Subject: Toy quadcopter that also drives

Hello,

We sell radio-controlled toys through high-street and online shops. For next season we want a small quadcopter with four wheels, so that one toy both flies and runs about on the floor. It is for buyers of 14 and over, and should look like a little black car with blue headlights and a bright top. We plan on 100,000 a year.

With the propellers free to turn it must fit a tray 190 mm long, 180 mm wide and 55 mm high. Ready to fly it may weigh 110 g at most. We advertise six minutes of flying on a charge, and it should still climb when the battery is half used. On the floor it needs 4 mm of clearance for rug edges. It will be used indoors and on calm days outside, in air up to 35 °C.

People will crash it. It should fly again after a 1 m fall onto a hard floor, and a broken propeller should be replaceable at home. A jammed propeller must not overheat anything.

Our handset works at 2.4 GHz and should hold the craft at 50 m in the open. Our USB charger is for a single 3.7 V lithium cell with a two-way BT2.0 plug, and charges it outside the craft. The battery compartment must need a tool to open, with no loose screw to lose.

We are aiming at 8 US dollars ex works, battery included, handset and charger not.

We have our own toolroom, plastics, metalworking, printing, painting and assembly halls. Regular suppliers cover electronics, motors, castings, springs, rubber, textiles and packaging.

Regards,
Product manager, radio-controlled toys

## Design

**What the tray, the cell and the floor leave us**

The tray limits the propellers' sweep, and the charger fixes a single 3.7 V cell. Six minutes from 0.8 Ah allows a mean draw of 8 A. Mass therefore matters more than the 110 g limit suggests, and I set 80 g as the working aim. The pieces add up to about 97 g, plus 0.6 g of loose leads, so I size the rotors for about 98 g.

The load cases are hovering, a full-throttle climb, a jammed propeller, a 1 m fall (0.098 × 9.81 × 1 = 1.0 J) and rolling over a rug edge.

**Driving without wheel motors**

The obvious way to drive is a geared motor on two wheels. Two more motors like those of the rotors would add 2 × 4.84 = 9.7 g, a tenth of the craft, besides gears, switches and cost.

Instead all four wheels run free. The rear rotors lift the tail, and their tilted thrust pulls the craft along on its front wheels. With the weight midway along the 90 mm wheelbase, the rear pair must lift half of it, about 49 g, which is their hovering thrust. With the tail up 15° the forward pull is 49 × sin 15° = 13 g. The difference in torque between the diagonal pairs steers it.

Large hoop wheels round the propellers would also guard them. Standing upright round a 75 mm propeller they are far taller than the 55 mm tray, so small wheels go on the ends of the rotor arms. One arm then carries a rotor and a wheel.

**Propeller size and the gears**

The rotors stand 82 mm apart across and 90 mm lengthwise. Propellers of 75.3 mm leave 6.7 mm between discs across the craft, room for a guard ring round each.

Brushless motors cost more, with a three-phase driver each, so the price aim points to brushed coreless motors, 8 × 20 mm. They give 0.72 mN m per ampere beyond 0.13 A and are rated at 1.8 A. Hovering takes an estimated 2.2 mN m a rotor. Driven directly, that is 2.2 / 0.72 + 0.13 = 3.2 A, well over the rating. A 46 mm propeller brings that down to 2.0 A, but must turn (75/46)² = 2.7 times as fast, at about 30,000 rpm. The motor then needs 2.2 V against its own back voltage and 2.0 × 0.73 = 1.5 V for the resistance of motor, switches and leads. That is 3.7 V, so a half-used cell has nothing left for climbing.

So I gear down, 14 teeth to 32 at module 0.3, a ratio of 2.29. With nine tenths passed by the gears:

- Hovering: (1.6 − 0.13) × 0.72 × 2.29 × 0.9 = 2.2 mN m.
- Full throttle at 2 A: 2.8 mN m, at about 12,700 rpm. A fresh cell raises this briefly to about 3.2 mN m and 13,500 rpm.

The centres are 6.95 mm apart, 0.05 more than theory, for moulding scatter and the nylon's swelling. The pinion is acetal and the gear PA6, both moulded.

**One pod holds the mesh and sheds the heat**

Each pod is one moulding with both the motor's seat and the shaft's two bushes, so the gear centres do not depend on how the shells close. Sintered bushes, 19.7 mm apart, replace ball bearings for cost. Motor and bushes sit on crush ribs, which yield before the wall round them is stretched. A stainless shaft of 1.5 mm carries the gear below and the propeller above. Lift passes from the gear's hub through a nylon washer into the lower bush.

Copper gains about 0.39% in resistance per kelvin, so a winding at 100 °C has 1.3 times its cold value. A hovering motor then loses about 1.6² × 0.58 × 1.3 + 0.3 = 2.23 W. At an estimated 31 K/W, its can reaches 104 °C in 35 °C air. ABS softens at about 80 °C, so the pod is heat-resistant PC-ABS, good to about 110 °C. The cap, whose pegs end 0.3 mm above the can, is still ABS and must change to PC-ABS too. Air passes through slots in the pod's sides, windows in its deck and holes in its cap.

At full throttle a motor loses 3.3 W, 1.1 W more than in hovering, which would overheat the pod if it lasted. So the controller must reckon each motor's heating from its current, which isn't programmed yet. In any minute it may allow as much above hovering as 5 s of full throttle gives, then must bring the craft back to hovering. The can averages 35 + (2.23 + 1.1 × 5 / 60) × 31 = 107 °C. A motor takes up about 2.2 J per kelvin, so each burst swings it by 1.1 × 5 / 2.2 = 2.5 K, to a peak of about 108 °C.

The pod sits in the arm by a spigot and one screw. The motor's sleeve also stands in a cradle in the lower shell, so a knock on the propeller hub does not prise at that screw alone.

**Shells, wheels and propellers that take the crashes**

At this volume every plastic body part earns a mould. Two ABS shells with 0.92 mm walls meet at z = 16, the height of the axles. The axle bosses belong wholly to the lower shell, and slides core their holes. Openings in the hood save weight, and the silver-painted canopy hides them. Polycarbonate lenses are glued in from inside.

Tyres are pressed EVA foam, 32 mm across, on ABS rims. Each rim turns on a headed 2 mm steel pin pressed to the floor of its hole, which leaves 0.3 mm of end play. The pins run dry, because oil crazes ABS.

Propellers are PP, moulded in two hands and pressed on lightly. A chamfer on the collar below lets a fork lift a broken one off.

Bare tips can cut fingers or injure an eye, so each propeller turns inside a ring about 1 mm thick, with 1.5 mm to spare. Four spokes under the blades carry the ring. They are moulded in one with the pod, whose spigot, screw and cradle hold them too, and the mould's side slides run out beneath them. The fork goes in between the spokes, below the ring. The four guards add 4 × 1.36 = 5.4 g. The spokes cover 3% of each disc, and I allow as much of the lift for them.

**Cell, board and wiring**

The pouch cell is 8 × 25 × 40 mm and lies low in a vented belly bay. A 2.2 mm foam pad holds it and leaves room for swelling. The door has two tongues and a captive M2 screw in a brass insert, since it is opened for every charge.

One four-layer board lies above the bay with the controller, radio, sensors and motor switches. Each motor has a current shunt. A jammed one would draw over 5 A, and the controller cuts all four after 50 ms above 2.8 A. A main switch also opens if a motor's own switch fails closed. A 31 mm wire aerial, a quarter wave at 2.4 GHz, runs forward clear of the board's copper.

Motor leads drop through the pod's deck and are held by a clip in each arm, away from the gears. They end in keyed plugs.

**Closing it up and opening it again**

The bushes go into the pod first, then the motor. The gear and shaft then slide up into mesh, helped by chamfered teeth, and the collar and snap-on cap follow. Lenses, canopy and pods are fitted to the upper shell; wheels, switch, lamps and board to the lower one. The plugs go in with the top held above, then six screws close the shells. Propellers, cell and door come last.

Replacing a motor means undoing the six screws, because its plug is inside.

**Check against the brief**

- Tray, 190 × 180 × 55 mm: met, about 170 × 162 mm over the guards and under 46 mm high with the rotor's end play.
- Mass, 110 g: met at about 98 g, guards included, but above my 80 g aim. At 110 g hovering alone would need about 1.8 A a motor.
- Floor clearance, 4 mm: met, 5.4 mm at the switch lever and door screw, and about 4.7 mm under the nose with the tail up 15°.
- Six minutes: to be tested. Hovering at 6.4 A gives 0.8 / 6.4 × 60 = 7.5 minutes; constant full throttle at 8.1 A, which the controller must not allow, would give 5.9.
- Climb on a half-used battery: to be tested. The estimate at 3.5 V is 120 g of lift after losses over the arms and hood, and 120 × 0.97 = 116 g after the guards, against 98 g of weight.
- Air at 35 °C: to be tested. Held at full throttle, a motor's can would reach 35 + 3.3 × 31 = 137 °C, too hot for the pod, so the controller must limit the bursts, and long climbs go in steps. Hovering gives 104 °C, and the bursts allowed bring that to about 108 °C. That is close to the pod's 110 °C, and the winding runs hotter than its can, so it loses more than I reckon. The can's temperature has to be measured, and the length of the burst tested; if it is too hot, the pod needs more air.
- 1 m fall, 50 m of range, jammed propeller, driving, calm days outside: to be tested.
- Propeller replaceable at home: not shown yet. The light press fit and the collar suit a small lifting fork, but that must still be drawn, tried and packed with the spare propellers.
- Charger plug, tool-opened door, captive screw: met, by a two-way BT2.0 plug on the cell and an M2 screw that a clip holds in the door.
- Black car, blue headlights, bright top: met, by black shells, blue lenses and the silver canopy.
- 8 dollars: not costed; parts, moulding and assembly must be priced before release. Brushed motors, free wheels, plain bushes and four identical pods serve it.

The weak spots are the motors, which exceed their 1.8 A rating at full throttle, and the propellers, which are guarded round their tips but open from above and below. There they can still cut fingers or injure an eye. Both points stay open: the motors' supplier must confirm bursts of 2 A, 2.25 A on a fresh cell, and the product manager must say whether a warning will do or a light grille is needed. Much heavier guards would overheat the pods, because at the full 110 g a hovering motor's can would reach 35 + (1.8² × 0.58 × 1.3 + 0.3) × 31 = 120 °C. Standing level on four wheels the craft has no forward force, so driving depends on good control of the tail's height.

design.py (build123d, millimetres) builds the pieces and their assembly, and ends with product, the parts list, where each made piece names the folder of its shop programs. Its other words: bodies: what moves as one, the first standing still; joins: how the copies of a body hold; joints: a tree, each at 0 in the pose drawn; holds_by: the pair that keeps a setting, or hand, or load; couples: gears, screws, belts and cables; rolls: how it runs on the floor; cables: drawn only; order: each copy with the way it comes from, and how far; show: about six seconds of the product at work; along: threaded on before the wire is fixed; yearly: how many are made in a year; spec: the ratings, loads, sizes and flows of such a product; turn: leaves its place by turning; drives: what moves each axis; balances: it walks, flies, swims or balances; tolerances: datums, sizes and fits that matter, by piece. Part 1 of 2:

FILE: design.py
"""Air-and-ground toy quadcopter: four geared rotors and four free wheels. Nose toward -y, its left side toward +x."""

import math
from functools import cache

from build123d import *


# Axes
ROTOR_X, ROTOR_Y = 41, 45
SEAM = 16  # height of the axles and of the seam between the shells
WALL, RIB = 0.92, 0.9
DRAFT, LEAST_DRAFT, SHUT_OFF = 1.0, 0.6, 3
PLAY, LEAD_IN = 0.1, 0.3  # a side, between mouldings that nest

# Body, across y: half width at the seam; x, z of the shoulder, of the cheek's bulge, of the crease's foot and of its top; crown; belly; bilge radius
BODY = [
    (-72, 0.6, 0.45, 20, 0.4, 20.2, 0.3, 20.4, 0.15, 20.6, 20.7, 14.6, 0.2),
    (-70.4, 2.9, 2.5, 21.3, 2, 21.8, 1.3, 22.2, 0.4, 23.1, 23.3, 12.6, 1.2),
    (-67, 7.2, 6.7, 22.9, 5.6, 24.4, 3.8, 25.3, 2.7, 26.7, 27.2, 10.4, 2.8),
    (-62.5, 12, 11.3, 23.7, 9.7, 27, 6.4, 28.2, 5.6, 29.6, 30.3, 9, 4),
    (-59, 14.4, 13.6, 24, 11.8, 27.8, 7.4, 29, 6.7, 30.4, 31.2, 8.5, 4.4),
    (-52, 17, 16.1, 24.3, 14.2, 28.8, 8.9, 29.9, 8.3, 31.3, 32.4, 7.8, 4.6),
    (-44, 19, 18, 24.6, 16.4, 29.7, 10.4, 30.8, 9.8, 32.2, 33.5, 7.3, 4.6),
    (-35, 20.7, 19.8, 25, 18.9, 30.6, 12.7, 32, 12.1, 33.4, 34.7, 7, 4.6),
    (-30, 21.3, 20.4, 25.2, 20, 30.8, 15.8, 32, 15.2, 33.4, 35.4, 7, 4.6),
    (-23, 21.8, 21.1, 25.3, 20.8, 29.6, 19, 31.1, 18.4, 32.5, 36.2, 7, 4.6),
    (-12, 21.4, 20.7, 25, 20.4, 28.6, 18.8, 30.6, 18, 31.8, 36.4, 7, 4.4),
    (2, 20, 19.3, 24.5, 19, 27.2, 17.4, 29.2, 16.6, 30.2, 35.7, 7, 3.8),
    (18, 18, 17.3, 23.5, 17.1, 26.2, 15.1, 28.4, 14.3, 29.3, 34.2, 7, 2.8),  # the waist and the belly
    (30, 16, 15.4, 22.5, 15.1, 25.4, 13.1, 27.5, 12.3, 28.3, 32.6, 7, 2.1),
    (40, 15, 14.4, 22, 14.2, 24.6, 12.2, 26.7, 11.4, 27.5, 31.4, 7.3, 4),
    (52, 14.4, 13.9, 21.5, 13.7, 24, 11.7, 26, 10.9, 26.8, 30.2, 9.2, 4.4),
    (60, 13.2, 12.7, 21.2, 12.5, 23.6, 10.6, 25.5, 9.8, 26.3, 29.3, 10, 4),
    (65.5, 10.2, 9.7, 20.8, 9.5, 23, 8, 24.7, 7.3, 25.4, 27.8, 11.2, 3.2),
    (68, 6.4, 6, 20, 5.8, 21.8, 4.9, 23, 4.4, 23.6, 25.2, 12.6, 2.2),  # the tail's face
]
NOSE_Y, TAIL_Y = BODY[0][0], BODY[-1][0]
NOSE_SOLID = 2.8
END_LEAN = 0.035  # draft of the end faces, mm a mm
# Arms, along x: half width, height above and depth below the seam, fullness
ARM = [(9, 10, 7.4, 6.6, 0.5), (19, 9.8, 7.3, 6.5, 0.5), (24, 9.6, 7.1, 6.3, 0.45), (29, 9.4, 6.5, 6.1, 0.3), (35, 9.1, 5.9, 5.8, 0.1), (41, 8.7, 5.4, 5.5, 0), (47, 8.2, 5.1, 5.2, 0), (50.3, 7.3, 4.8, 4.8, 0), (51.8, 5.8, 3.9, 3.9, 0)]
FRONT_SHOULDER = [(11, 16.4, 8.4, 6.9, 0.3), (15.5, 13.1, 8.4, 6.9, 0.45), (21.8, 7.7, 8.2, 6.7, 0.8), (23.2, 6.2, 6.5, 5.6, 0.6)]
REAR_SHOULDER = [(8, 11.4, 8.4, 7, 0.7), (18.6, 10.5, 8.1, 6.9, 0.7), (19.9, 9.1, 6.7, 6, 0.5)]
PANEL_FROM, PANEL_Z, PANEL_SLOPE = 17, 22.4, 5  # the flat on top of an arm; its height at the vent
FLANK_FROM, FLANK_EDGE, FLANK_CORNER = {-1: 23.8, 1: 21.4}, 3.9, 2.4  # the scallops beside it, on a front and on a rear arm
FLANK = [(19, 10.3, 6.5, 0, 0.5), (24, 10.1, 6.3, 0, 0.45), (29, 9.9, 5.8, 0, 0.3), (36, 9.7, 6.3, 0, 0.1)]
ARM_VENT_X, ARM_VENT_Y, ARM_VENT = 26.6, 2.6, (1.1, 3.2)
BLIND_VENTS, BLIND_VENT_DEPTH = {-1: (24.4,), 1: (20.7, 23.6)}, 0.3
# Spine fin and canopy, across y: half width, top
FIN = [(24, 3.4, 34), (32, 3.6, 33.9), (42, 3.6, 33.2), (52, 3.4, 31.9), (59, 2.8, 30.4), (62.5, 1.6, 28.9)]
CANOPY = [(-63.2, 0.7, 30.9), (-60, 2, 33), (-55, 3.3, 35.1), (-47, 4.8, 37.5), (-35, 6.3, 39.9), (-20, 7.4, 41.4), (-5, 8, 41.8), (8, 7.6, 40.8), (18, 6.2, 38.7), (24, 4.3, 36.4), (26.5, 2.2, 34.6)]
CANOPY_WALL, CANOPY_GAP = 0.95, 0.08
CANOPY_GROOVE_Y, CANOPY_GROOVE = -2, (0.8, 0.3)
CANOPY_POSTS, CANOPY_SEAT = [(0, -26), (0, 2)], 36
HOOD_OPENINGS = [(2.2, -54, -47.5), (3.6, -46, -29.6), (5.6, -22.4, -13.4), (5.8, -5.4, -1.2), (4.6, 5.4, 19)]  # under the canopy, to save weight: half width, from, to
# Headlight window in plan, left side
WINDOW = [(8.3, -59.9), (12.9, -55.2), (17, -45.4), (19, -32.4), (18.3, -31.4), (13, -41.2)]
LENS_SUNK, LENS_UNDER, LENS_FLANGE = 0.7, 2.7, 1.3

# Screws: pan-head tapping screws of 1.4 in moulded bosses
SCREW_D, SCREW_L, BOARD_SCREW_L, POD_SCREW_L = 1.4, 5, 4, 12
PILOT_R, CLEAR_R, BOSS_R, WELL_R, WELL_BOSS_R = 0.58, 0.8, 1.7, 1.6, 2.65
PILOT_DEPTH, NEST = 5, 1
ARM_SCREW_X = 22.8
SHELL_SCREWS = [(0, -57), (0, 50), *((hand * ARM_SCREW_X, end * ROTOR_Y) for hand in (1, -1) for end in (-1, 1))]
SHELL_SCREW_Z = SEAM - NEST - 1
CLIP_R, CLIP_GAP, CLIP_Z = 0.65, 1.3, 17  # a peg beside each arm's boss grips the motor's twisted pair, 1.6 across

# Gears: the motor stands inboard of the rotor shaft
MODULE, PINION_TEETH, GEAR_TEETH, SHIFT, THINNED = 0.3, 14, 32, 0.2, 0.04
CENTRES = MODULE * (PINION_TEETH + GEAR_TEETH) / 2 + 0.05  # opened for the scatter of mouldings and the nylon's swelling
RATIO = GEAR_TEETH / PINION_TEETH
TOOTH_LEAD = (0.6, 0.35)  # the teeth are chamfered where they slide into mesh: inward, along the axis
GEAR_Z, GEAR_FACE, GEAR_HUB_R, GEAR_THRUST = 11.3, 2, 1.7, 0.2
GEAR_HOLES, GEAR_HOLE_R, GEAR_HOLE_AT = 4, 0.6, 2.95
SHAFT_D, SHAFT_Z, SHAFT_L, SHAFT_CHAMFER, SHAFT_KNURL = 1.5, 9, 34.5, 0.15, (4.2, 6.5)
SHAFT_TIP_D, SHAFT_NECK = 1.4, 27  # the top is drawn down so that its knurl passes the bushes; the collar stops on the step
PRESS, HAND_PRESS, PIN_PRESS = 0.05, 0.02, 0.015  # on the diameter: gears and collar; a propeller, changed by hand; a wheel pin in ABS, where the knurl holds
MOTOR_CRUSH, BUSH_CRUSH, CRUSH_RIB_R = 0.09, 0.06, 0.35  # motors and bushes sit on ribs, which yield so that the wall round them is not stretched
BUSH_D, BUSH_BORE, BUSH_L, BUSH_PROUD, BUSH_SEAT, BUSH_RIBS = 3, 1.53, 2, 0.2, 3.06, 4
WASHER_D, WASHER_BORE, WASHER_T = 3.5, 1.7, 0.3  # DIN 433 M1.6, nylon
MOTOR_D, MOTOR_L, MOTOR_SHAFT, MOTOR_E, MOTOR_NOSE, MOTOR_Z = 8, 20, 1, 5, 3, 15.3  # coreless motor 8 x 20, shaft down
BRUSH_CAP_R, BRUSH_CAP_SUNK, MOTOR_LEAD_AT = 3.5, 0.4, 1.6
PINION_Z, PINION_FACE = MOTOR_Z - MOTOR_E, 4.1  # pressed on until it is flush with the shaft's end

# Pod: two lobes, round the rotor shaft and round the motor
POD_Z, POD_TOP, POD_FOOT = 23, 36.3, 14.3
POD_R, POD_MOTOR_R, POD_LOBES, POD_DRAFT = 7.35, 5.8, 7.3, 0.6
COLLAR_STEP = (0.15, 0.2)
SPIGOT_R, SPIGOT_L, SLEEVE_R = 6.35, 2, 5.05
CRADLE_PLAY, CRADLE_HALF, CRADLE_TOP = 0.15, 4.6, 16.6  # the sleeve's foot stands in the lower shell, so that a knock on the hub does not prise at the pod's screw
SHAFT_TUBE_R, SHAFT_WAY_R, SPINE_W, SPINE_TOP, TUBE_TOP = 2.45, 1.35, 2.4, 31, 35.6
MOTOR_GRIP, PINION_WAY_R = 14.5, 2.7
DECK_WINDOW, DECK_WINDOW_AT = (5, 2.1), (-0.2, 3.75)  # they pass the motor's plug, and air
SLOTS, SLOT_W, SLOT_TOP, COLLAR_SLOT_Z = (-5.1, -7.5, -9.9), 1.1, 28, (20.4, 21.2, 21.8)
EAR_X, EAR_Z, EAR_TOP, EAR_SEAT = 8.15, 27.5, 32.3, 19.8
CAP_T, CAP_ROUND, CAP_BOSS_R, CAP_BOSS_ROUND, CAP_BOSS_TOP, CAP_HOLE_R = 1, 0.3, 2.9, 0.5, 39.8, 1.4
CAP_PEG_R, CAP_PEG_AT, CAP_PEG_GAP = 0.54, 3.6, 0.3
TAB_ANGLE, TAB_W, TAB_T, TAB_Z = 64, 4, 1, 31.2
TAB_CORE_W, TAB_CORE_R, TAB_CORE_TOP = 5.8, (5.1, 6.35), 30  # the wall behind the side tabs is cored from below, to save weight: width, radii and height at the pocket's top
HOOK_W, HOOK, HOOK_Z, HOOK_PLAY = 2.2, 0.35, 31.9, 0.2
GUARD_R, GUARD_WALL, GUARD_Z, GUARD_TOP = 39.2, 1, 42.2, 45.8  # the ring round the propeller's tips; it clears the canopy below and its neighbour across the craft
GUARD_ANGLES, GUARD_SPOKE_W = (29, 120, 240, 331), 0.9  # clear of the ear and the cap's tabs
GUARD_SPOKE = [(6.9, 33.6), (40.1, 39.6), (40.1, 44.6), (38.4, 41), (6.9, 35.8)]  # radius, z: from the pod's wall, over the wheel and under the blades
CUP_R, CUP_Z, CUP_ROUND, PINION_CUP_R, PINION_CUP_Z = 7.4, 6, 2.2, 4.2, 8.6
ANVIL_R, ANVIL_GAP = 0.9, 0.35  # a pip in the cup backs the shaft while a propeller is pushed on
SPACER_D, SPACER_Z, SPACER_TOP, SPACER_CHAMFER = 3.8, TUBE_TOP + BUSH_PROUD + 0.03, 39, 0.55  # the pale collar under the propeller

# Propeller B, along its blade: y and z of the leading edge, y and z of the trailing edge, thickness, camber
HUB_R, HUB_RING_R, HUB_TOP, HUB_RECESS_R = 2.2, 2.45, 45.4, 1.5
BLADE = [(0, 3.4, 44.3, -3.4, 44.3, 1.3, 0), (3.5, 3.3, 44.6, -3.3, 43.5, 1.3, 0.1), (5.5, 3.4, 44.8, -3.9, 42.7, 1.2, 0.3), (9.8, 3.7, 44.9, -7.7, 39.9, 1.1, 0.8),
         (12, 3.8, 44.9, -7.6, 40, 1.05, 0.8), (20, 3.9, 44.9, -6.8, 41, 1, 0.7), (30, 3.6, 44.9, -5.6, 42.2, 0.9, 0.55), (35.5, 3.3, 45, -4.9, 42.9, 0.9, 0.45), (36.9, 2.7, 44.9, -4.5, 43.1, 0.85, 0.35), (37.5, 1.5, 44.7, -3.5, 43.4, 0.8, 0.2)]
BLADE_EDGE = 0.7  # the least that fills in PP
PROPELLER_ANGLES = (130, 51, 45, 125)  # front left, rear left, front right, rear right

# Wheel, from its inner face outward
WHEEL_X, TYRE_R, TYRE_W, TYRE_ROUND = 51.9, SEAM, 6.6, 2
RIM_R, RIM_W, RIM_WALL, FLANGE_R, FLANGE_T = 12, 6.9, 1.05, 13.2, 1.1
SPOKES, SPOKE_ROOT, SPOKE_TIP, SPOKE_FROM, SPOKE_TO, WEB_T = 3, 4.4, 2.4, 3.7, 5.4, 0.95
FLUTE, FLUTE_AT, FLUTE_DEPTH, SPOKE_CORE = (6.4, 1), 7.2, 0.5, (7.6, 1.2)
WHEEL_HUB_R, WHEEL_HUB_FROM, WHEEL_HUB_TO, WHEEL_RING_R, WHEEL_RING_TO = 2.1, 1.15, 4.95, 3, 5.9
WHEEL_ANGLES = (20, 26, 20, 60)
PIN_D, PIN_L, PIN_HEAD_D, PIN_HEAD_T, PIN_KNURL, PIN_TIP_X, WHEEL_PLAY = 2, 9.5, 3.4, 0.7, 5, 47.5, 0.15  # pressed to the floor of its hole, which leaves 0.3 of end play
AXLE_BOSS_R, AXLE_BOSS_FROM, AXLE_BOSS_TO = 2.4, PIN_TIP_X - WALL, 52.9

# Battery bay and door
BELLY_Z = min(row[11] for row in BODY)
DOOR_T = 0.95
DOOR_Z = BELLY_Z + DOOR_T  # the inside of the door
BAY_HALF, BAY_FRONT, BAY_REAR, BAY_TOP = 13, -24.8, 19, 17.5
POCKET_HALF, POCKET_REAR = 12.3, 28  # the mated plugs and their leads lie here
BAY_VENTS, BAY_SPINE = [(-21.2, -12), (-9.5, 1.5), (4, 14.8)], 2.4
DOOR_HALF, DOOR_TAIL_HALF, DOOR_TAB_HALF, DOOR_FRONT, DOOR_REAR, DOOR_PLAY, DOOR_SCREW = 13.9, 13.1, 3.2, -27.2, 34.6, 0.15, (0, 31.4)
DOOR_RIB_X, DOOR_RIB, FENCE = (11.5, 12.5), 1.2, (9, 1.2, 4.2)
DOOR_SCREW_D, DOOR_SCREW_L, WAIST_D, WAIST_L = 2, 5, 1.5, 1.6  # a captive M2 screw, as the door is opened for each charge; undone, it draws the door ajar
CIRCLIP_D, CIRCLIP_T = 4, 0.4  # DIN 6799 1.5 on the waist, behind the door; it lies between door and insert when they are screwed tight
INSERT_HOLE, INSERT_L, INSERT_BOSS_R = 3, 3, 2.75  # heat-set insert M2 x 3. Its knurl is 0.4 over this hole and melts into the wall; it is drawn at the hole's size
INSERT_Z = DOOR_Z + CIRCLIP_T
TONGUE_X, TONGUE_W, TONGUE_L, TONGUE_ROOT, TONGUE_LIFT = 7, 4.6, 2, 2.3, 0.35  # the roots end ahead of the cell
SIDE_RIBS, FRAME = (-10.75, 2.75), 0.95  # the door's frame also leads the melt aft
CELL_T, CELL_W, CELL_L, CELL_BOARD, CELL_FRONT = 8, 25, 40, 3, -24.4  # pouch cell 802540
PAD, PAD_CORNER, PAD_Y = (14, 18, 2.2), 1, -4  # squeezed to 1.6; it leaves the cell room to swell

# Board, plugs, switch and lamps
BOARD_HALF, BOARD_FRONT, BOARD_REAR, BOARD_Z, BOARD_T, BOARD_CORNER = 13, -27, 20, 23, 0.8, 2
BOARD_SCREWS, BOARD_PEGS, PEG_HOLE, PEG_L, PEG_POST_R = [(-9.5, 17.2), (9.5, -23.5)], [(-11, -24.2), (11, 17.5)], 1.4, 2, 1.1
GATE_R, UPPER_GATE, LOWER_GATE = 1.2, (0, -9.3), (0, -31)  # the pips that the shells are gated on
MOTOR_SOCKETS = {"front left": (9.6, -17, 90), "rear left": (9.6, -5, 90), "front right": (-9.6, -10.7, 270), "rear right": (-9.6, 1.3, 270)}
FLAT_SOCKET, FLAT_PLUG, FLAT_PITCH, FLAT_FLOOR, FLAT_OFFSET = (4.2, 4.5, 1.4), (3.4, 3.5, 1.25), 1.2, 0.3, -0.27  # Pico-EZmate, two ways: pressed in from above, leads level toward -y
SOCKETS = {"head": (-7, -24.3, 0), "tail": (5, 12.9, 180), "switch": (5, 17.5, 180)}
SOCKET, SOCKET_PITCH, SOCKET_HOLE, SOCKET_WALL, PLUG_HEAD = (4.25, 3.2, 4.2), 1.25, 0.5, 0.5, 1  # PicoBlade 1.25, two ways
POWER, POWER_PITCH, POWER_WALL, POWER_HEAD, POWER_X = (6.2, 4, 7), 2, 0.7, 3, -6.5  # BT2.0, on leads
POWER_AT, POWER_HOLE = (-0.6, 17.3), 1.2  # where its leads are soldered in
POCKET_WINDOW, POCKET_WINDOW_X = (7, 7), 8.7  # in the pocket's roof: the socket's leads slide through one of them
PLUG_GRIP = 0.03  # the friction lock of all three kinds
BAROMETER_AT, BAROMETER_PAD = (0, -9.3), (8, 8, 8)  # the pad is stuck to a seat under the hood; its bare, open-celled underside lies on the sensor's lid
BAROMETER_SEAT_R, BAROMETER_SEAT_Z = 3.2, BOARD_Z + BOARD_T + 0.6 + BAROMETER_PAD[2]
SWITCH_Y, SWITCH_Z = 40, 9.4  # the face of its frame, lever down
SLIDE_SWITCH_L = 8.5  # body length along the travel
SLIDE_SWITCH_W = 3.7  # body width
SLIDE_SWITCH_H = 3.5  # body height, along the lever
SLIDE_SWITCH_TURN = 0  # 0: lever up from the board, 90: lever level with the board
SLIDE_SWITCH_MID = 1.75  # height of the body's middle above the board
SLIDE_SWITCH_LEVER = 4  # how far the lever stands out
SLIDE_SWITCH_LEVER_X = 2  # lever size along the travel
SLIDE_SWITCH_LEVER_Y = 1.5  # lever size across
SLIDE_SWITCH_TRAVEL = 2  # travel from one position to the next
SLIDE_SWITCH_WAYS = 2  # positions
SLIDE_SWITCH_PINS = [[-2.5, 0], [0, 0], [2.5, 0]]  # pins' places on the board, x and y
SLIDE_SWITCH_PEGS = []  # x of the frame's solder legs, if it has them
SLIDE_SWITCH_PIN = 0.6  # pin width
LEAD_D, LAMP_LEAD_D, POWER_LEAD_D, AERIAL_AT, AERIAL_L = 0.8, 0.5, 1.6, (3.9, -25.4), 31  # AWG 28, 32 and 22; the aerial is a quarter wave at 2.4 GHz
LAMP_D, LAMP_FLANGE_D, SADDLE_T = 3, 3.8, 1.2  # LED T-1
HEADLAMP_AT, HEADLAMP_RIB = (13.6, -45, 19.4), (3, 1.4)  # it stands astride a rib and shines up into its lens
TAIL_LAMP_Y = 63

ADD, CUT, KEEP = Mode.ADD, Mode.SUBTRACT, Mode.INTERSECT
ON_BASE = (Align.CENTER, Align.CENTER, Align.MIN)


def blend(rows, count):
    """Rows at even steps, on smooth curves through the given ones that never overshoot them."""
    steps = [math.hypot(b[0] - a[0], max(abs(v - u) for u, v in zip(a[1:], b[1:]))) for a, b in zip(rows, rows[1:])]
    rates = [[(v - u) / h for u, v in zip(a, b)] for a, b, h in zip(rows, rows[1:], steps)]
    slopes = [rates[0], *([2 * p * q / (p + q) if p * q > 0 else 0 for p, q in zip(a, b)] for a, b in zip(rates, rates[1:])), rates[-1]]
    out = []
    for i in range(count):
        s, k = i * sum(steps) / (count - 1), 0
        while k < len(steps) - 1 and s > steps[k]:
            s, k = s - steps[k], k + 1
        t, h = s / steps[k], steps[k]
        out.append([(1 + 2 * t) * (1 - t) ** 2 * a + t * (1 - t) ** 2 * h * p + t * t * (3 - 2 * t) * b + t * t * (t - 1) * h * q for a, b, p, q in zip(rows[k], rows[k + 1], slopes[k], slopes[k + 1])])
    return out


def row_at(rows, place):
    """The row at a place along a table."""
    fine = blend(rows, 400)
    a, b = next((a, b) for a, b in zip(fine, fine[1:]) if b[0] >= place - 1e-9 or b is fine[-1])
    return [u + (v - u) * (place - a[0]) / (b[0] - a[0]) for u, v in zip(a, b)]


def body_points(y, side):
    """Half of the body's outline at y, from the seam to the middle: above the seam (side 1) or below it (-1)."""
    _, half, *top, crown, belly, bilge = row_at(BODY, y)
    if side > 0:
        return [(half, SEAM), *zip(top[::2], top[1::2]), (0, crown)]
    lean = min(0.07 * (SEAM - belly), 0.2 * half)
    return [(half, SEAM), (half - 0.6 * lean, belly + bilge), (half - lean, belly), (half - lean - bilge, belly), (0, belly)]


def inside_points(y, side):
    """The same outline one wall further in, measured square to the skin."""
    here, before, after = (body_points(min(max(y + d, NOSE_Y), TAIL_Y), side) for d in (0, -1, 1))
    here.append((-here[-2][0], here[-2][1]))
    out = []
    for k in range(len(here) - 1):
        p = Vector(*here[k])
        ways = [(p - Vector(*here[k - 1])).normalized()] * (k > 0) + [(Vector(*here[k + 1]) - p).normalized()]
        along = (ways[0] + ways[-1]).normalized()
        inward = Vector(-along.Y, along.X) * side
        slope = (Vector(*after[k]) - Vector(*before[k])).dot(inward) / 2
        mitre = 1 if k == len(here) - 2 else 1 / along.dot(ways[0])
        q = p + inward * (WALL * math.hypot(1, slope) * mitre)
        out.append((max(q.X, 0.2 * (len(here) - 2 - k)), q.Y if k else SEAM))
    return out


def body_section(y, points, side, past):
    """One section of the body, running past the seam."""
    def at(p, hand=1):
        return Vector(hand * p[0], y - END_LEAN * abs(y) / y_half * math.copysign(1, y) * side * (p[1] - SEAM), p[1])

    y_half = (TAIL_Y - NOSE_Y) / 2
    (half, _), shoulder, bulge, foot, *rest = points
    start = (half + (half - shoulder[0]) * past / abs(shoulder[1] - SEAM), SEAM - side * past)
    runs = [[start, shoulder], [shoulder, bulge, foot]] + ([[foot, rest[0]]] if side > 0 else [])
    edge = runs[-1][-1]
    arch = (0.58 * edge[0], edge[1] + (rest[-1][1] - edge[1]) * 4 / 3)
    curves = [[at(p) for p in run] for run in runs] + [[at(edge), at(arch), at(arch, -1), at(edge, -1)]] + [[at(p, -1) for p in run[::-1]] for run in runs[::-1]]
    return Wire([Edge.make_bezier(*c) for c in curves] + [Edge.make_line(at(start, -1), at(start))])


@cache
def body_form(side, hollow=False):
    """The body above or below the seam: its skin, or the room inside."""
    places = [r[0] for r in blend(BODY, 56)]
    if hollow:
        first, last = NOSE_Y + NOSE_SOLID, TAIL_Y - 1.5 * WALL
        places = [first, *(y for y in places if first + 1 < y < last - 0.8), last]
    return Solid.make_loft([body_section(y, (inside_points if hollow else body_points)(y, side), side, 2.5 if hollow else 2) for y in places])


def arch(half, high, full, past):
    """Control points (across, up) of an oval arch that starts a little past its base line."""
    rise = high + past
    side = [(half, -past), (half, (0.8 + 0.27 * full) * rise - past), ((0.4 + 0.6 * full) * half, (1.2 - 0.135 * full) * rise - past)]
    return side + [(-u, v) for u, v in side[::-1]]


def arch_wire(points):
    return Wire([Edge.make_bezier(*points), Edge.make_line(points[-1], points[0])])


def limb(rows, side, past, ruled=False):
    """An arm or its shoulder along x, above or below the seam."""
    return Solid.make_loft([arch_wire([Vector(x - END_LEAN * v, u, SEAM + side * v) for u, v in arch(half, up if side > 0 else down, full, past)]) for x, half, up, down, full in rows], ruled)


@cache
def arm_form(side, hollow=False):
    rows, wall = ARM, WALL
    if hollow:  # the wall is thicker under the flat and the scallops
        rows = [(x, half - wall, up - wall - 0.5 * (x < 30), down - wall, full) for x, half, up, down, full in ARM[:-2]] + [(ARM[-1][0] - wall, 5.6, 3.4, 3.4, 0)]
    return limb(blend(rows, 20), side, 0.45 if hollow else 0.3)


@cache
def shoulder_form(side, end, hollow=False):
    rows, wall = FRONT_SHOULDER if end < 0 else REAR_SHOULDER, WALL + 0.1
    if hollow:
        rows = [(x - wall, half - wall, up - wall, down - wall, full) for x, half, up, down, full in rows]
    return limb(rows, side, 0.8 if hollow else 0.6, ruled=True)


def blister_wire(y, half, top, sunk, full=0.0):
    """A section of the canopy or the fin, rooted below the hood's crown."""
    base = row_at(BODY, y)[10] - sunk
    return arch_wire([Vector(u, y - END_LEAN * y / 30 * v, base + v) for u, v in arch(half, top - base, full, 0)])


@cache
def canopy_form(hollow=False):
    rows = CANOPY
    if hollow:
        rows = [(y, half - CANOPY_WALL, top - CANOPY_WALL * 1.05) for y, half, top in CANOPY[2:-2]] + [(22.5, 3.4, 35.4)]
    return Solid.make_loft([blister_wire(*r, 1.9 if hollow else 1.6) for r in blend(rows, 30)])


@cache
def fin_form(hollow=False):
    if hollow:
        return Solid.make_loft([blister_wire(y, half - 0.8, top - 1.1 * WALL, 2, -0.6) for y, half, top in blend(FIN[:-1], 12)[1:]])
    return Solid.make_loft([blister_wire(*r, 0.7, -0.6) for r in blend(FIN, 16)])


def arm_places():
    """Each arm's frame, on the centre line with x pointing outboard: front left, rear left, front right, rear right."""
    return [Pos(0, end * ROTOR_Y) * Rot(0, 0, 90 - 90 * hand) for hand in (1, -1) for end in (-1, 1)]


def taper(length, draft=DRAFT):
    return abs(length) * math.tan(math.radians(draft))


def post(r, z0, z1, draft=DRAFT, at=(0, 0)):
    """A round post or core pin of radius r at z0 that narrows toward z1."""
    plane = Plane((*at, z0), x_dir=(1, 0, 0), z_dir=(0, 0, z1 - z0))
    return Solid.make_cone(r, r - taper(z1 - z0, draft), abs(z1 - z0), plane) if draft else Solid.make_cylinder(r, abs(z1 - z0), plane)


def pilot(r, z0, z1, draft, sized=0, at=(0, 0)):
    """A post that widens upward from a chamfered foot; r holds at its foot (sized 0) or at its top (1)."""
    foot = r - sized * taper(z1 - z0, draft)
    with BuildPart(mode=Mode.PRIVATE) as spigot:
        add(post(foot, z0, z1, -draft, at))
        chamfer(spigot.edges().group_by(Axis.Z)[0], LEAD_IN)
    return spigot.part


def pad(x0, x1, y0, y1, z0, z1, draft=DRAFT, corner=0):
    """A block of these sizes at z0 that narrows toward z1."""
    with BuildPart(mode=Mode.PRIVATE) as block:
        with BuildSketch(Plane(((x0 + x1) / 2, (y0 + y1) / 2, z0), x_dir=(1, 0, 0), z_dir=(0, 0, z1 - z0))) as plan:
            RectangleRounded(x1 - x0, y1 - y0, corner) if corner else Rectangle(x1 - x0, y1 - y0)
        extrude(plan.sketch, abs(z1 - z0), taper=draft)
    return block.part


def lobes(r, motor_r, z0, z1, draft=DRAFT, apart=POD_LOBES):
    """The pod's outline: one post round the rotor shaft and one round the motor."""
    return post(r, z0, z1, draft).fuse(post(motor_r, z0, z1, draft, (-apart, 0)))


def rod(r, start, way, length):
    return Solid.make_cylinder(r, length, Plane(start, z_dir=way))


def beyond_seam(side, reach=24, half=(72, 92)):
    """The space on the far side of the seam from a shell."""
    return pad(-half[0], half[0], -half[1], half[1], SEAM, SEAM - side * reach, 0)


def pod_places():
    return [place * Pos(ROTOR_X, 0) for place in arm_places()]


def at_pods(*shapes):
    return [place * shape for place in pod_places() for shape in shapes]


def limbs(side, hollow):
    """The four arms, and their shoulders."""
    return [place * arm_form(side, hollow) for place in arm_places()], [place * shoulder_form(side, end, hollow) for place, end in zip(arm_places(), (-1, 1, -1, 1))]


def window(hand, grown=0.0, inboard=0.0):
    """A headlight's outline, drawn up through the hood; inboard widens it toward the middle."""
    with BuildPart(mode=Mode.PRIVATE) as prism:
        with BuildSketch(Plane.XY.offset(POD_Z - 1)) as plan:
            Polygon(*[(hand * (x - inboard * (k in (0, 4, 5))), y) for k, (x, y) in enumerate(WINDOW)][::hand], align=None)
            if grown:
                offset(amount=grown, kind=Kind.INTERSECTION)
            fillet(plan.vertices(), 0.55 + grown)
        extrude(plan.sketch, 14, dir=(0, 0, 1))
    return prism.part


def arm_flat(hand, end, sunk=0.0):
    """What lies above the flat on top of an arm."""
    with BuildPart(mode=Mode.PRIVATE) as above:
        add(pad(*sorted((hand * PANEL_FROM, hand * (ROTOR_X - POD_LOBES))), end * ROTOR_Y - 8, end * ROTOR_Y + 8, POD_Z - 3, POD_Z + 3, 0))
        split(bisect_by=Plane((hand * ARM_VENT_X, 0, PANEL_Z - sunk), z_dir=(hand * taper(1, PANEL_SLOPE), 0, 1)))
    return above.part


def arm_vents(hand, end):
    """The row of slots in the flat: the outer one is open."""
    wide, long = ARM_VENT
    y = end * ROTOR_Y + ARM_VENT_Y
    slots = [pad(hand * x - wide / 2, hand * x + wide / 2, y - long / 2, y + long / 2, POD_Z - 4, POD_Z + 2, 0) for x in (ARM_VENT_X, *BLIND_VENTS[end])]
    return [slots[0], *(slot & arm_flat(hand, end, BLIND_VENT_DEPTH) for slot in slots[1:])]


@cache
def topped_arm(end):
    """An arm above the seam, along +x, with a scallop in each flank."""
    floor = limb(blend(FLANK, 8), 1, 0.3)
    scallops = [pad(FLANK_FROM[end], FLANK[-1][0] - 0.5, *sorted((side * FLANK_EDGE, side * 16)), SEAM + 1, POD_Z + 2, 0, FLANK_CORNER).cut(floor) for side in (1, -1)]
    return arm_form(1).cut(*scallops)


@cache
def upper_skin():
    """All that the upper shell's cavity forms."""
    _, shoulders = limbs(1, False)
    arms = [place * topped_arm(end) for place, end in zip(arm_places(), (-1, 1, -1, 1))]
    with BuildPart() as skin:
        add(arms)
        add([arm_flat(hand, end) for hand in (1, -1) for end in (-1, 1)], mode=CUT)
        add(at_pods(lobes(POD_R + COLLAR_STEP[0] + taper(6), POD_MOTOR_R + COLLAR_STEP[1] + taper(6), POD_Z - 6, POD_Z)))
        add(at_pods(post(BOSS_R + taper(EAR_Z - EAR_SEAT, LEAST_DRAFT), EAR_SEAT, EAR_Z, LEAST_DRAFT, (EAR_X, 0))))
        add(at_pods(*(pad(x - SLOT_W / 2, x + SLOT_W / 2, hand * 5 - 1.7, hand * 5 + 1.7, z, POD_Z + 1, 0) for x, z in zip(SLOTS, COLLAR_SLOT_Z) for hand in (1, -1))), mode=CUT)
        add(shoulders)
        add(body_form(1))
        add(fin_form())
        add([post(WELL_BOSS_R, CANOPY_SEAT - 1, CANOPY_SEAT + 0.8, at=at) for at in CANOPY_POSTS])
        add(post(GATE_R, CANOPY_SEAT - 0.2, CANOPY_SEAT + 0.8, at=UPPER_GATE))
        add([post(BOSS_R + PLAY + 0.05, CANOPY_SEAT + 2, CANOPY_SEAT, at=at) for at in CANOPY_POSTS], mode=CUT)
        add([window(hand) for hand in (1, -1)], mode=CUT)
        add([slot for hand in (1, -1) for end in (-1, 1) for slot in arm_vents(hand, end)], mode=CUT)
        add([pad(-half, half, y0, y1, CANOPY_SEAT - 6, CANOPY_SEAT + 2, -DRAFT, 2) for half, y0, y1 in HOOD_OPENINGS], mode=CUT)
        add(beyond_seam(1, 3, (56, 74)))  # stock for the bosses that reach past the seam
    return skin.part


@cache
def upper_core():
    """All that the upper shell's core forms: the room, less the bosses in it."""
    arms, shoulders = limbs(1, True)
    with BuildPart() as core:
        add(arms)
        add(shoulders)
        add(body_form(1, True))
        add(fin_form(True))
        add(beyond_seam(1))
        add([pilot(BOSS_R, SEAM - NEST, 36, LEAST_DRAFT, at=at) for at in SHELL_SCREWS], mode=CUT)
        add([post(PILOT_R, SEAM - NEST - 1, SEAM - NEST + PILOT_DEPTH, LEAST_DRAFT, at) for at in SHELL_SCREWS])
        add([post(CLIP_R, CLIP_Z, POD_Z, -DRAFT, (hand * ARM_SCREW_X, end * (ROTOR_Y - BOSS_R - CLIP_GAP - CLIP_R - 0.1))) for hand in (1, -1) for end in (-1, 1)], mode=CUT)
        add(post(BAROMETER_SEAT_R, BAROMETER_SEAT_Z, 38, -LEAST_DRAFT, BAROMETER_AT).cut(post(BAROMETER_SEAT_R - RIB, BAROMETER_SEAT_Z, 38, LEAST_DRAFT, BAROMETER_AT)), mode=CUT)
        add([post(WELL_BOSS_R - 0.2, CANOPY_SEAT - 1.8, 38, -DRAFT, at) for at in CANOPY_POSTS], mode=CUT)
        add([post(CLEAR_R, CANOPY_SEAT - 2.5, CANOPY_SEAT + 0.5, 0, at) for at in CANOPY_POSTS])
        add(at_pods(post(BOSS_R - 0.15, EAR_SEAT, POD_Z, 0, (EAR_X, 0))), mode=CUT)  # seat of the pod's screw
        add(at_pods(lobes(SPIGOT_R + PLAY + taper(6.5, SHUT_OFF), SLEEVE_R + PLAY + taper(6.5, SHUT_OFF), POD_Z - 6.5, POD_Z + 0.5, SHUT_OFF, CENTRES)))
        add(at_pods(post(BOSS_R - 0.2, EAR_SEAT, SEAM - 1, -LEAST_DRAFT, (EAR_X, 0))))  # room for its head
        add(at_pods(post(CLEAR_R + 0.05, EAR_SEAT - 0.5, EAR_Z + 0.5, LEAST_DRAFT, (EAR_X, 0))))
        add([place * rod(AXLE_BOSS_R + PLAY, (ARM[-1][0] - 2, 0, SEAM), (1, 0, 0), 3) for place in arm_places()])
        add(rod(LAMP_D / 2 + PLAY, (0, TAIL_Y - 3, SEAM), (0, 1, 0), 4))
    return core.part


def make_upper_shell():
    with BuildPart() as shell:
        add(upper_skin())
        add(upper_core(), mode=CUT)
    return shell.part


def door_plan(grown, z0, z1):
    """The battery door's outline: wide over the bay, narrower over the plug's pocket, with a tab for its screw."""
    return pad(-DOOR_HALF - grown, DOOR_HALF + grown, DOOR_FRONT - grown, BAY_REAR + 0.9 + grown, z0, z1, 0, 0.6 + grown).fuse(
        pad(-DOOR_TAIL_HALF - grown, DOOR_TAIL_HALF + grown, BAY_REAR - 4, POCKET_REAR + 0.9 + grown, z0, z1, 0, 1.2 + grown),
        pad(-DOOR_TAB_HALF - grown, DOOR_TAB_HALF + grown, BAY_REAR, DOOR_REAR + grown, z0, z1, 0, 2.5 + grown))


def bay(grown, z0, z1):
    """The battery's room with the plug's pocket, or their walls."""
    more = grown + taper(z1 - z0, LEAST_DRAFT)
    return pad(-BAY_HALF - more, BAY_HALF + more, BAY_FRONT - more, BAY_REAR + more, z0, z1, LEAST_DRAFT, 0.8 + grown).fuse(
        pad(-POCKET_HALF - more, POCKET_HALF + more, BAY_REAR - 3, POCKET_REAR + more, z0, z1, LEAST_DRAFT, 0.8 + grown))


def cup(r, z, edge, at=(0, 0)):
    """A gear cup under an arm, or the room in it."""
    with BuildPart(mode=Mode.PRIVATE) as bowl:
        add(post(r + taper(SEAM - 1 - z, LEAST_DRAFT), SEAM - 1, z, LEAST_DRAFT, at))
        fillet(bowl.edges().group_by(Axis.Z)[0], edge)
    return bowl.part


@cache
def lower_skin():
    """All that the lower shell's cavity forms."""
    arms, shoulders = limbs(-1, False)
    roof = BAY_TOP + WALL
    with BuildPart() as skin:
        add(arms)
        add(at_pods(cup(CUP_R, CUP_Z, CUP_ROUND).fuse(cup(PINION_CUP_R, PINION_CUP_Z, CUP_ROUND, (-CENTRES, 0)))))
        add(shoulders)
        add(body_form(-1))
        add([place * rod(AXLE_BOSS_R, (ARM[-1][0] - 1, 0, SEAM), (1, 0, 0), AXLE_BOSS_TO - ARM[-1][0] + 1) for place in arm_places()])
        add(beyond_seam(-1, 10, (56, 74)))  # stock for the bay, bosses and saddles that reach past the seam
        add(post(GATE_R, BELLY_Z + 0.5, CUP_Z, 5, LOWER_GATE))
        add([place * pad(ROTOR_X + CUP_R + 0.2, ARM[-1][0] - 1.1, WALL + 0.1 - AXLE_BOSS_R, AXLE_BOSS_R - WALL - 0.1, CUP_Z + 3, SEAM - AXLE_BOSS_R) for place in arm_places()], mode=CUT)  # the axle's foot is cored
        add(door_plan(DOOR_PLAY, BELLY_Z - 1, DOOR_Z), mode=CUT)
        add(bay(0, BELLY_Z + WALL / 2, BAY_TOP), mode=CUT)
        with BuildSketch(Plane.XY.offset(BAY_TOP - 1)) as vents:
            for y0, y1 in BAY_VENTS:
                wide = BAY_HALF - 0.3 - BAY_SPINE / 2
                with Locations((0, (y0 + y1) / 2)), GridLocations(wide + BAY_SPINE, 0, 2, 1):
                    RectangleRounded(wide, y1 - y0, 0.6)
            with Locations((0, POCKET_REAR - 0.3 - POCKET_WINDOW[1] / 2)), GridLocations(POCKET_WINDOW_X, 0, 3, 1):
                RectangleRounded(*POCKET_WINDOW, 0.8)
        extrude(vents.sketch, roof - BAY_TOP + 1, mode=CUT)
        add(post(CIRCLIP_D / 2 + 0.3, BELLY_Z, INSERT_Z, 0, DOOR_SCREW), mode=CUT)
        add(post(INSERT_HOLE / 2, BELLY_Z, INSERT_Z + INSERT_L + 1, 0, DOOR_SCREW), mode=CUT)
        add([post(WELL_R + taper(9, LEAST_DRAFT), SHELL_SCREW_Z - 9, SHELL_SCREW_Z, LEAST_DRAFT, at) for at in SHELL_SCREWS], mode=CUT)
        with Locations((0, SWITCH_Y, BELLY_Z - 1)):
            Box(SLIDE_SWITCH_LEVER_X + SLIDE_SWITCH_TRAVEL + 1, SLIDE_SWITCH_LEVER_Y + 1, SWITCH_Z - BELLY_Z + 1, align=ON_BASE, mode=CUT)
    return skin.part


def lamp_ribs():
    """The rib under each headlamp, and the saddle that the tail lamp lies in, just aft of its flange."""
    (x, y, z), (wide, thick), saddle = HEADLAMP_AT, HEADLAMP_RIB, TAIL_LAMP_Y + 1.05
    return [*(pad(hand * x - wide / 2, hand * x + wide / 2, y - thick / 2, y + thick / 2, z, BELLY_Z, -LEAST_DRAFT) for hand in (1, -1)), pad(-2.6, 2.6, saddle, saddle + SADDLE_T, SEAM, BELLY_Z, -LEAST_DRAFT)]


def cradle():
    """The third of a ring that backs a pod's sleeve, on a rib from the arm's screw boss."""
    r, motor = SLEEVE_R - taper(POD_Z - CRADLE_TOP, LEAST_DRAFT) + CRADLE_PLAY, (-CENTRES, 0)
    with BuildPart(mode=Mode.PRIVATE) as rest:
        add(post(r + RIB, CRADLE_TOP, CUP_Z, -LEAST_DRAFT, motor))
        add(pad(-CENTRES - 8, -CENTRES - 3, -CRADLE_HALF, CRADLE_HALF, CRADLE_TOP, CUP_Z, -LEAST_DRAFT), mode=KEEP)
        add(pad(ARM_SCREW_X - ROTOR_X + WELL_BOSS_R - 0.3, -CENTRES - r - 0.3, -RIB / 2, RIB / 2, SEAM - 0.5, CUP_Z, -LEAST_DRAFT))
        add(post(r, CRADLE_TOP, CUP_Z - 1, LEAST_DRAFT, motor), mode=CUT)
        add(post(r + LEAD_IN, CRADLE_TOP, CRADLE_TOP - 1, 30, motor), mode=CUT)
    return rest.part


@cache
def lower_core():
    """All that the lower shell's core forms: the room, less the bay, bosses and ribs in it."""
    arms, shoulders = limbs(-1, True)
    roof, long, wide = BAY_TOP + WALL, SLIDE_SWITCH_L / 2 + PLAY, SLIDE_SWITCH_W / 2 + PLAY
    with BuildPart() as core:
        add(arms)
        add(at_pods(cup(CUP_R - WALL, CUP_Z + WALL, CUP_ROUND - WALL).fuse(cup(PINION_CUP_R - WALL, PINION_CUP_Z + WALL, CUP_ROUND - WALL, (-CENTRES, 0)))))
        add(shoulders)
        add(body_form(-1, True))
        add(beyond_seam(-1))
        add(at_pods(cradle(), post(ANVIL_R, SHAFT_Z - ANVIL_GAP, CUP_Z, -3)), mode=CUT)
        add(door_plan(DOOR_PLAY + WALL, BELLY_Z, DOOR_Z + FRAME), mode=CUT)
        add(bay(RIB, BELLY_Z + WALL / 2, roof), mode=CUT)
        add([pad(hand * (BAY_HALF + RIB / 2) - 0.8, hand * (BAY_HALF + RIB / 2) + 0.8, y0 + 1.2, y1 - 1.2, DOOR_Z + FRAME + 0.3, roof + 1, -SHUT_OFF) for hand in (1, -1) for y0, y1 in BAY_VENTS])  # the vents run down its sides
        add([pad(x - 2.2, x + 2.2, POCKET_REAR + RIB / 2 - 0.8, POCKET_REAR + RIB / 2 + 0.8, DOOR_Z + FRAME + 0.3, roof + 1, -SHUT_OFF) for x in (POCKET_WINDOW_X, -POCKET_WINDOW_X)])
        for y in SIDE_RIBS:  # they tie the sides to the bay, and set the upper shell's walls in line
            half = row_at(BODY, y)[1]
            add(pad(-half + WALL / 2, half - WALL / 2, y - RIB / 2 - 0.03, y + RIB / 2 + 0.03, SEAM - 0.3, BELLY_Z, -LEAST_DRAFT), mode=CUT)
            add(pad(-half + WALL + PLAY, half - WALL - PLAY, y - RIB / 2, y + RIB / 2, SEAM - 1, SEAM + 1.5, 0), mode=CUT)
        for x in (TONGUE_X, -TONGUE_X):  # a window for each tongue, over its ledge and through the frame
            add(pad(x - TONGUE_W / 2 - 0.2, x + TONGUE_W / 2 + 0.2, DOOR_FRONT - TONGUE_L - 0.5, BAY_FRONT + 0.3, DOOR_Z + TONGUE_LIFT - 0.05, roof + 1, -SHUT_OFF))
            add(pad(x - TONGUE_W / 2 - 0.15, x + TONGUE_W / 2 + 0.15, DOOR_FRONT - DOOR_PLAY, BAY_FRONT + 0.25, DOOR_Z, DOOR_Z + WALL, 0))
        add([post(WELL_BOSS_R, SEAM, BELLY_Z, -LEAST_DRAFT, at) for at in SHELL_SCREWS], mode=CUT)
        add([post(BOSS_R + PLAY, SEAM - NEST, SEAM + 1, -DRAFT, at) for at in SHELL_SCREWS])
        add([post(CLEAR_R, SEAM, SHELL_SCREW_Z - 0.5, 0, at) for at in SHELL_SCREWS])
        add(post(INSERT_BOSS_R, INSERT_Z + INSERT_L + 1, DOOR_Z, -DRAFT, DOOR_SCREW), mode=CUT)
        add([post(BOSS_R - 0.15, BOARD_Z, BAY_TOP + WALL / 2, -LEAST_DRAFT, at) for at in BOARD_SCREWS], mode=CUT)
        add([post(PILOT_R, BOARD_Z + 1, BOARD_Z - BOARD_SCREW_L, LEAST_DRAFT, at) for at in BOARD_SCREWS])
        add([post(PEG_POST_R, BOARD_Z, BAY_TOP + WALL / 2, -DRAFT, at) for at in BOARD_PEGS], mode=CUT)
        add([post(PEG_HOLE / 2 - PLAY, BOARD_Z, BOARD_Z + PEG_L, 3, at) for at in BOARD_PEGS], mode=CUT)  # they locate the board for its screws
        add(pad(-long - RIB, long + RIB, SWITCH_Y - wide - RIB, SWITCH_Y + wide + RIB, SWITCH_Z + 2, BELLY_Z, -DRAFT), mode=CUT)
        add(pad(-long, long, SWITCH_Y - wide, SWITCH_Y + wide, SWITCH_Z, SWITCH_Z + 3, 0))
        add(lamp_ribs(), mode=CUT)
        add(rod(LAMP_D / 2 + 0.03, (0, TAIL_LAMP_Y, SEAM), (0, 1, 0), 6))
        axle = rod(AXLE_BOSS_R, (AXLE_BOSS_FROM, 0, SEAM), (1, 0, 0), AXLE_BOSS_TO - AXLE_BOSS_FROM)
        foot = pad(AXLE_BOSS_FROM - 0.05, ARM[-1][0] - WALL / 2, -AXLE_BOSS_R - 0.1, AXLE_BOSS_R + 0.1, SEAM - 0.1, CUP_Z, -LEAST_DRAFT)
        add([place * axle.fuse(foot) for place in arm_places()], mode=CUT)
    return core.part


def axle_holes():
    """The wheel pins' holes, each with its lead-in and a floor that the pin stops on; slides core them."""
    with BuildPart() as hole:
        with BuildSketch(Plane.XY.offset(SEAM)) as profile:
            r = (PIN_D - PIN_PRESS) / 2
            Polygon((PIN_TIP_X, 0), (AXLE_BOSS_TO + 20, 0), (AXLE_BOSS_TO + 20, r + LEAD_IN), (AXLE_BOSS_TO, r + LEAD_IN), (AXLE_BOSS_TO - LEAD_IN, r), (PIN_TIP_X, r), align=None)
        revolve(profile.sketch, Axis((0, 0, SEAM), (1, 0, 0)))
    return [place * hole.part for place in arm_places()]


def make_lower_shell():
    holes = axle_holes()
    with BuildPart() as shell:
        add(lower_skin())
        add(lower_core(), mode=CUT)
        add(holes, mode=CUT)
    return shell.part


def canopy_skin():
    """The canopy's outside, with the groove across it."""
    _, half, top = row_at(CANOPY, CANOPY_GROOVE_Y)
    wide, deep = CANOPY_GROOVE
    band, kept = (Solid.extrude(Face(blister_wire(CANOPY_GROOVE_Y, half + more, top + more, 1.6 + more / 2)), (0, 2 * reach, 0)).translate((0, -reach, 0)) for more, reach in ((1, wide / 2), (-deep, wide)))
    return canopy_form().cut(band.cut(kept))

def canopy_core():
    """The hood that the canopy lies on and the room above it, less the two posts."""
    with BuildPart() as core:
        add(Pos(0, 0, CANOPY_GAP) * body_form(1))
        add(Pos(0, -2 * CANOPY_GAP, 2 * CANOPY_GAP) * fin_form())
        add(canopy_form(True))
        add([post(BOSS_R, CANOPY_SEAT, 43, -LEAST_DRAFT, at) for at in CANOPY_POSTS], mode=CUT)
        add([post(PILOT_R, CANOPY_SEAT - 1, CANOPY_SEAT + SCREW_L - 1.2, LEAST_DRAFT, at) for at in CANOPY_POSTS])
    return core.part


def make_canopy():
    skin, core = canopy_skin(), canopy_core()
    with BuildPart() as canopy:
        add(skin)
        add(core, mode=CUT)
    return canopy.part


def lens_skin(hand):
    """The pane that stands in the window, on a flange that lies against the inside of the hood."""
    pane = (Pos(0, 0, -LENS_SUNK) * body_form(1)) & window(hand, -PLAY)
    flange = (Pos(0, 0, -0.04) * body_form(1, True)) & window(hand, -3 * PLAY, LENS_FLANGE)
    return Compound(pane.solids()).fuse(*flange.solids())


def lens_core():
    return Pos(0, 0, -LENS_UNDER) * body_form(1)


def make_left_lens():
    skin, core = lens_skin(1), lens_core()
    with BuildPart() as lens:
        add(skin)
        add(core, mode=CUT)
    return lens.part


def make_right_lens():
    left = make_left_lens()
    with BuildPart() as lens:
        add(left)
        mirror(about=Plane.YZ, mode=Mode.REPLACE)
    return lens.part


def make_battery_door():
    with BuildPart() as door:
        add(door_plan(0, BELLY_Z, DOOR_Z))
        for x in (TONGUE_X, -TONGUE_X):
            with BuildSketch(Plane.YZ.offset(x - TONGUE_W / 2)) as tongue:
                root, tip, under = DOOR_FRONT, DOOR_FRONT - TONGUE_L, DOOR_Z + TONGUE_LIFT
                Polygon((root, DOOR_Z), (root + TONGUE_ROOT, DOOR_Z), (root + TONGUE_ROOT / 2, under + DOOR_T), (tip, under + DOOR_T), (tip, under + 0.4), (tip + 0.5, under), (root, under), align=None)
            extrude(tongue.sketch, TONGUE_W, dir=(1, 0, 0))
        add([pad(*sorted(hand * x for x in DOOR_RIB_X), BAY_FRONT + 2, BAY_REAR - 1, DOOR_Z, DOOR_Z + DOOR_RIB, 2) for hand in (1, -1)])  # they keep it from bowing, and clear the cell's edges
        wide, thick, high = FENCE
        add(pad(-wide / 2, wide / 2, BAY_REAR, BAY_REAR + thick, DOOR_Z, DOOR_Z + high, LEAST_DRAFT))  # it keeps the plugs off the cell
        add(post(DOOR_SCREW_D / 2 + PLAY, BELLY_Z, DOOR_Z, 0, DOOR_SCREW), mode=CUT)
    return door.part


def foam_pad(wide, long, thick):
    with BuildPart() as foam:
        with BuildSketch() as plan:
            RectangleRounded(wide, long, PAD_CORNER)
        extrude(plan.sketch, thick)
    return foam.part


def make_battery_pad():
    return foam_pad(*PAD)


def make_barometer_pad():
    return foam_pad(*BAROMETER_PAD)


def tab_places():
    """The cap's three tabs: the frame of each, on its lobe's axis with x toward the tab, and the lobe's radius at the top."""
    less = taper(POD_TOP - POD_Z, POD_DRAFT)
    return [(Rot(0, 0, TAB_ANGLE), POD_R - less), (Rot(0, 0, -TAB_ANGLE), POD_R - less), (Pos(-POD_LOBES, 0) * Rot(0, 0, 180), POD_MOTOR_R - less + 0.25)]


def band(profile, width, draft=0.0):
    """A strip of a ring about z, on the +x side; profile: (radius, z) corners. With draft it narrows downward."""
    top, bottom = max(z for _, z in profile), min(z for _, z in profile)
    with BuildPart(mode=Mode.PRIVATE) as strip:
        with BuildSketch(Plane.XZ) as section:
            Polygon(*profile, align=None)
        revolve(section.sketch, Axis.Z)
        add(pad(0, 42, -width / 2, width / 2, top + 0.01, bottom - 0.01, draft), mode=KEEP)
    return strip.part


def pod_slots(hand):
    """The three cooling slots of one side, as a slide cores them."""
    with BuildPart(mode=Mode.PRIVATE) as slots:
        with BuildSketch(Plane((0, hand * 0.5, 0), x_dir=(1, 0, 0), z_dir=(0, -1, 0))) as shape:
            with Locations(*[(x, SLOT_TOP - 4) for x in SLOTS]):
                SlotOverall(8, SLOT_W - 0.1, rotation=90)
        extrude(shape.sketch, -hand * 9, taper=-0.6)
        split(bisect_by=Plane.XY.offset(POD_Z))
    return slots.part


def pod_catches():
    """The windows that the cap's hooks spring into: one for each side slide, one for the end slide."""
    z0, z1, r = TAB_Z, HOOK_Z + HOOK_PLAY, tab_places()[0][1] - TAB_T - HOOK / 2
    x, half = r * math.cos(math.radians(TAB_ANGLE)), HOOK_W / 2 + 0.15
    return [pad(x - half, x + half, 3, 10, z0, z1, 0), pad(x - half, x + half, -10, -3, z0, z1, 0), pad(-CENTRES - 8, -CENTRES - 3, -half, half, z0, z1, 0)]


def crush_rib(d, z0, z1):
    """A straight rib on the +x side of a seat, its crest on the diameter d, with a lead-in beyond z1."""
    at = (d / 2 + CRUSH_RIB_R, 0)
    return post(CRUSH_RIB_R, z0, z1, 0, at).fuse(post(CRUSH_RIB_R, z1, z1 + math.copysign(0.6, z1 - z0), 20, at))


def motor_seat():
    """The motor's bore: two long crush ribs hold it in mesh, two short ones in the sleeve hold it sideways."""
    with BuildPart(mode=Mode.PRIVATE) as bore:
        add(post(MOTOR_D / 2 + 0.02, MOTOR_Z, POD_TOP + 1, -POD_DRAFT))
        add([Rot(0, 0, angle) * crush_rib(MOTOR_D - MOTOR_CRUSH, MOTOR_Z, POD_Z - 0.8 if angle % 180 else MOTOR_Z + MOTOR_GRIP) for angle in range(0, 360, 90)], mode=CUT)
    return Pos(-CENTRES, 0) * bore.part


def bush_seat(mouth, way):
    """The room for a bush, between its ribs; way: 1 if it lies above its mouth."""
    floor, lean = mouth + way * (BUSH_L - BUSH_PROUD), taper(BUSH_L - BUSH_PROUD - LEAD_IN, LEAST_DRAFT) / 2
    with BuildPart(mode=Mode.PRIVATE) as seat:
        with BuildSketch(Plane.XZ) as profile:
            Polygon((0, mouth), (BUSH_SEAT / 2 + 0.15, mouth), (BUSH_SEAT / 2 + lean, mouth + way * LEAD_IN), (BUSH_SEAT / 2 - lean, floor), (0, floor), align=None)
        revolve(profile.sketch, Axis.Z)
        add([Rot(0, 0, 360 * (k + 0.5) / BUSH_RIBS) * crush_rib(BUSH_D - BUSH_CRUSH, floor, mouth + way * 0.62) for k in range(BUSH_RIBS)], mode=CUT)
    return seat.part


def pod_room():
    """The hollow of both lobes above the deck, which lets air round the motor."""
    deck, top = POD_Z + WALL, POD_TOP + 1
    wall = WALL + 2 * taper(POD_TOP - POD_Z, POD_DRAFT)
    with BuildPart(mode=Mode.PRIVATE) as room:
        add(lobes(POD_R - wall, POD_MOTOR_R - wall, deck, top, -POD_DRAFT))
        add(post(SHAFT_TUBE_R + 0.12, deck, TUBE_TOP, POD_DRAFT), mode=CUT)
        add(pad(-CENTRES + 2, 0, -SPINE_W / 2, SPINE_W / 2, deck, SPINE_TOP, POD_DRAFT), mode=CUT)
        add(post(BOSS_R + WALL + 0.3, deck, EAR_Z + WALL, POD_DRAFT, (EAR_X, 0)), mode=CUT)  # behind the ear
        for place, r in tab_places()[:2]:  # behind the tabs
            back = r - TAB_T - WALL - 0.1
            add(place * band([(back - taper(top - deck, POD_DRAFT), deck), (r, deck), (r, top), (back, top)], TAB_W + 1.6, -POD_DRAFT), mode=CUT)
        add(pad(-POD_LOBES - POD_MOTOR_R, SLOTS[-1], -POD_MOTOR_R, POD_MOTOR_R, deck, top, POD_DRAFT), mode=CUT)
        add([pad(SLOTS[0] - 0.3, SLOTS[0] + 1.6, *sorted((hand * (MOTOR_D / 2 - 0.2), hand * POD_R)), deck, top, POD_DRAFT) for hand in (1, -1)], mode=CUT)  # where the lobes meet
    return room.part


def pod_scallop():
    """The room for the shell's post, under the ear."""
    return post(BOSS_R + PLAY + taper(EAR_Z - POD_Z, SHUT_OFF), POD_Z - 0.01, EAR_Z, SHUT_OFF, (EAR_X, 0))


def pod_pockets():
    """The pocket under each side tab, which opens into the deck's window; the mould shuts off on its inner face and its sides."""
    (inner, outer), foot = TAB_CORE_R, POD_Z - SPIGOT_L - 0.1
    deep = TAB_CORE_TOP - foot
    profile = [(inner - taper(deep, SHUT_OFF), foot), (outer + taper(deep, LEAST_DRAFT), foot), (outer, TAB_CORE_TOP), (inner, TAB_CORE_TOP)]
    return [place * band(profile, TAB_CORE_W, -SHUT_OFF) for place, _ in tab_places()[:2]]
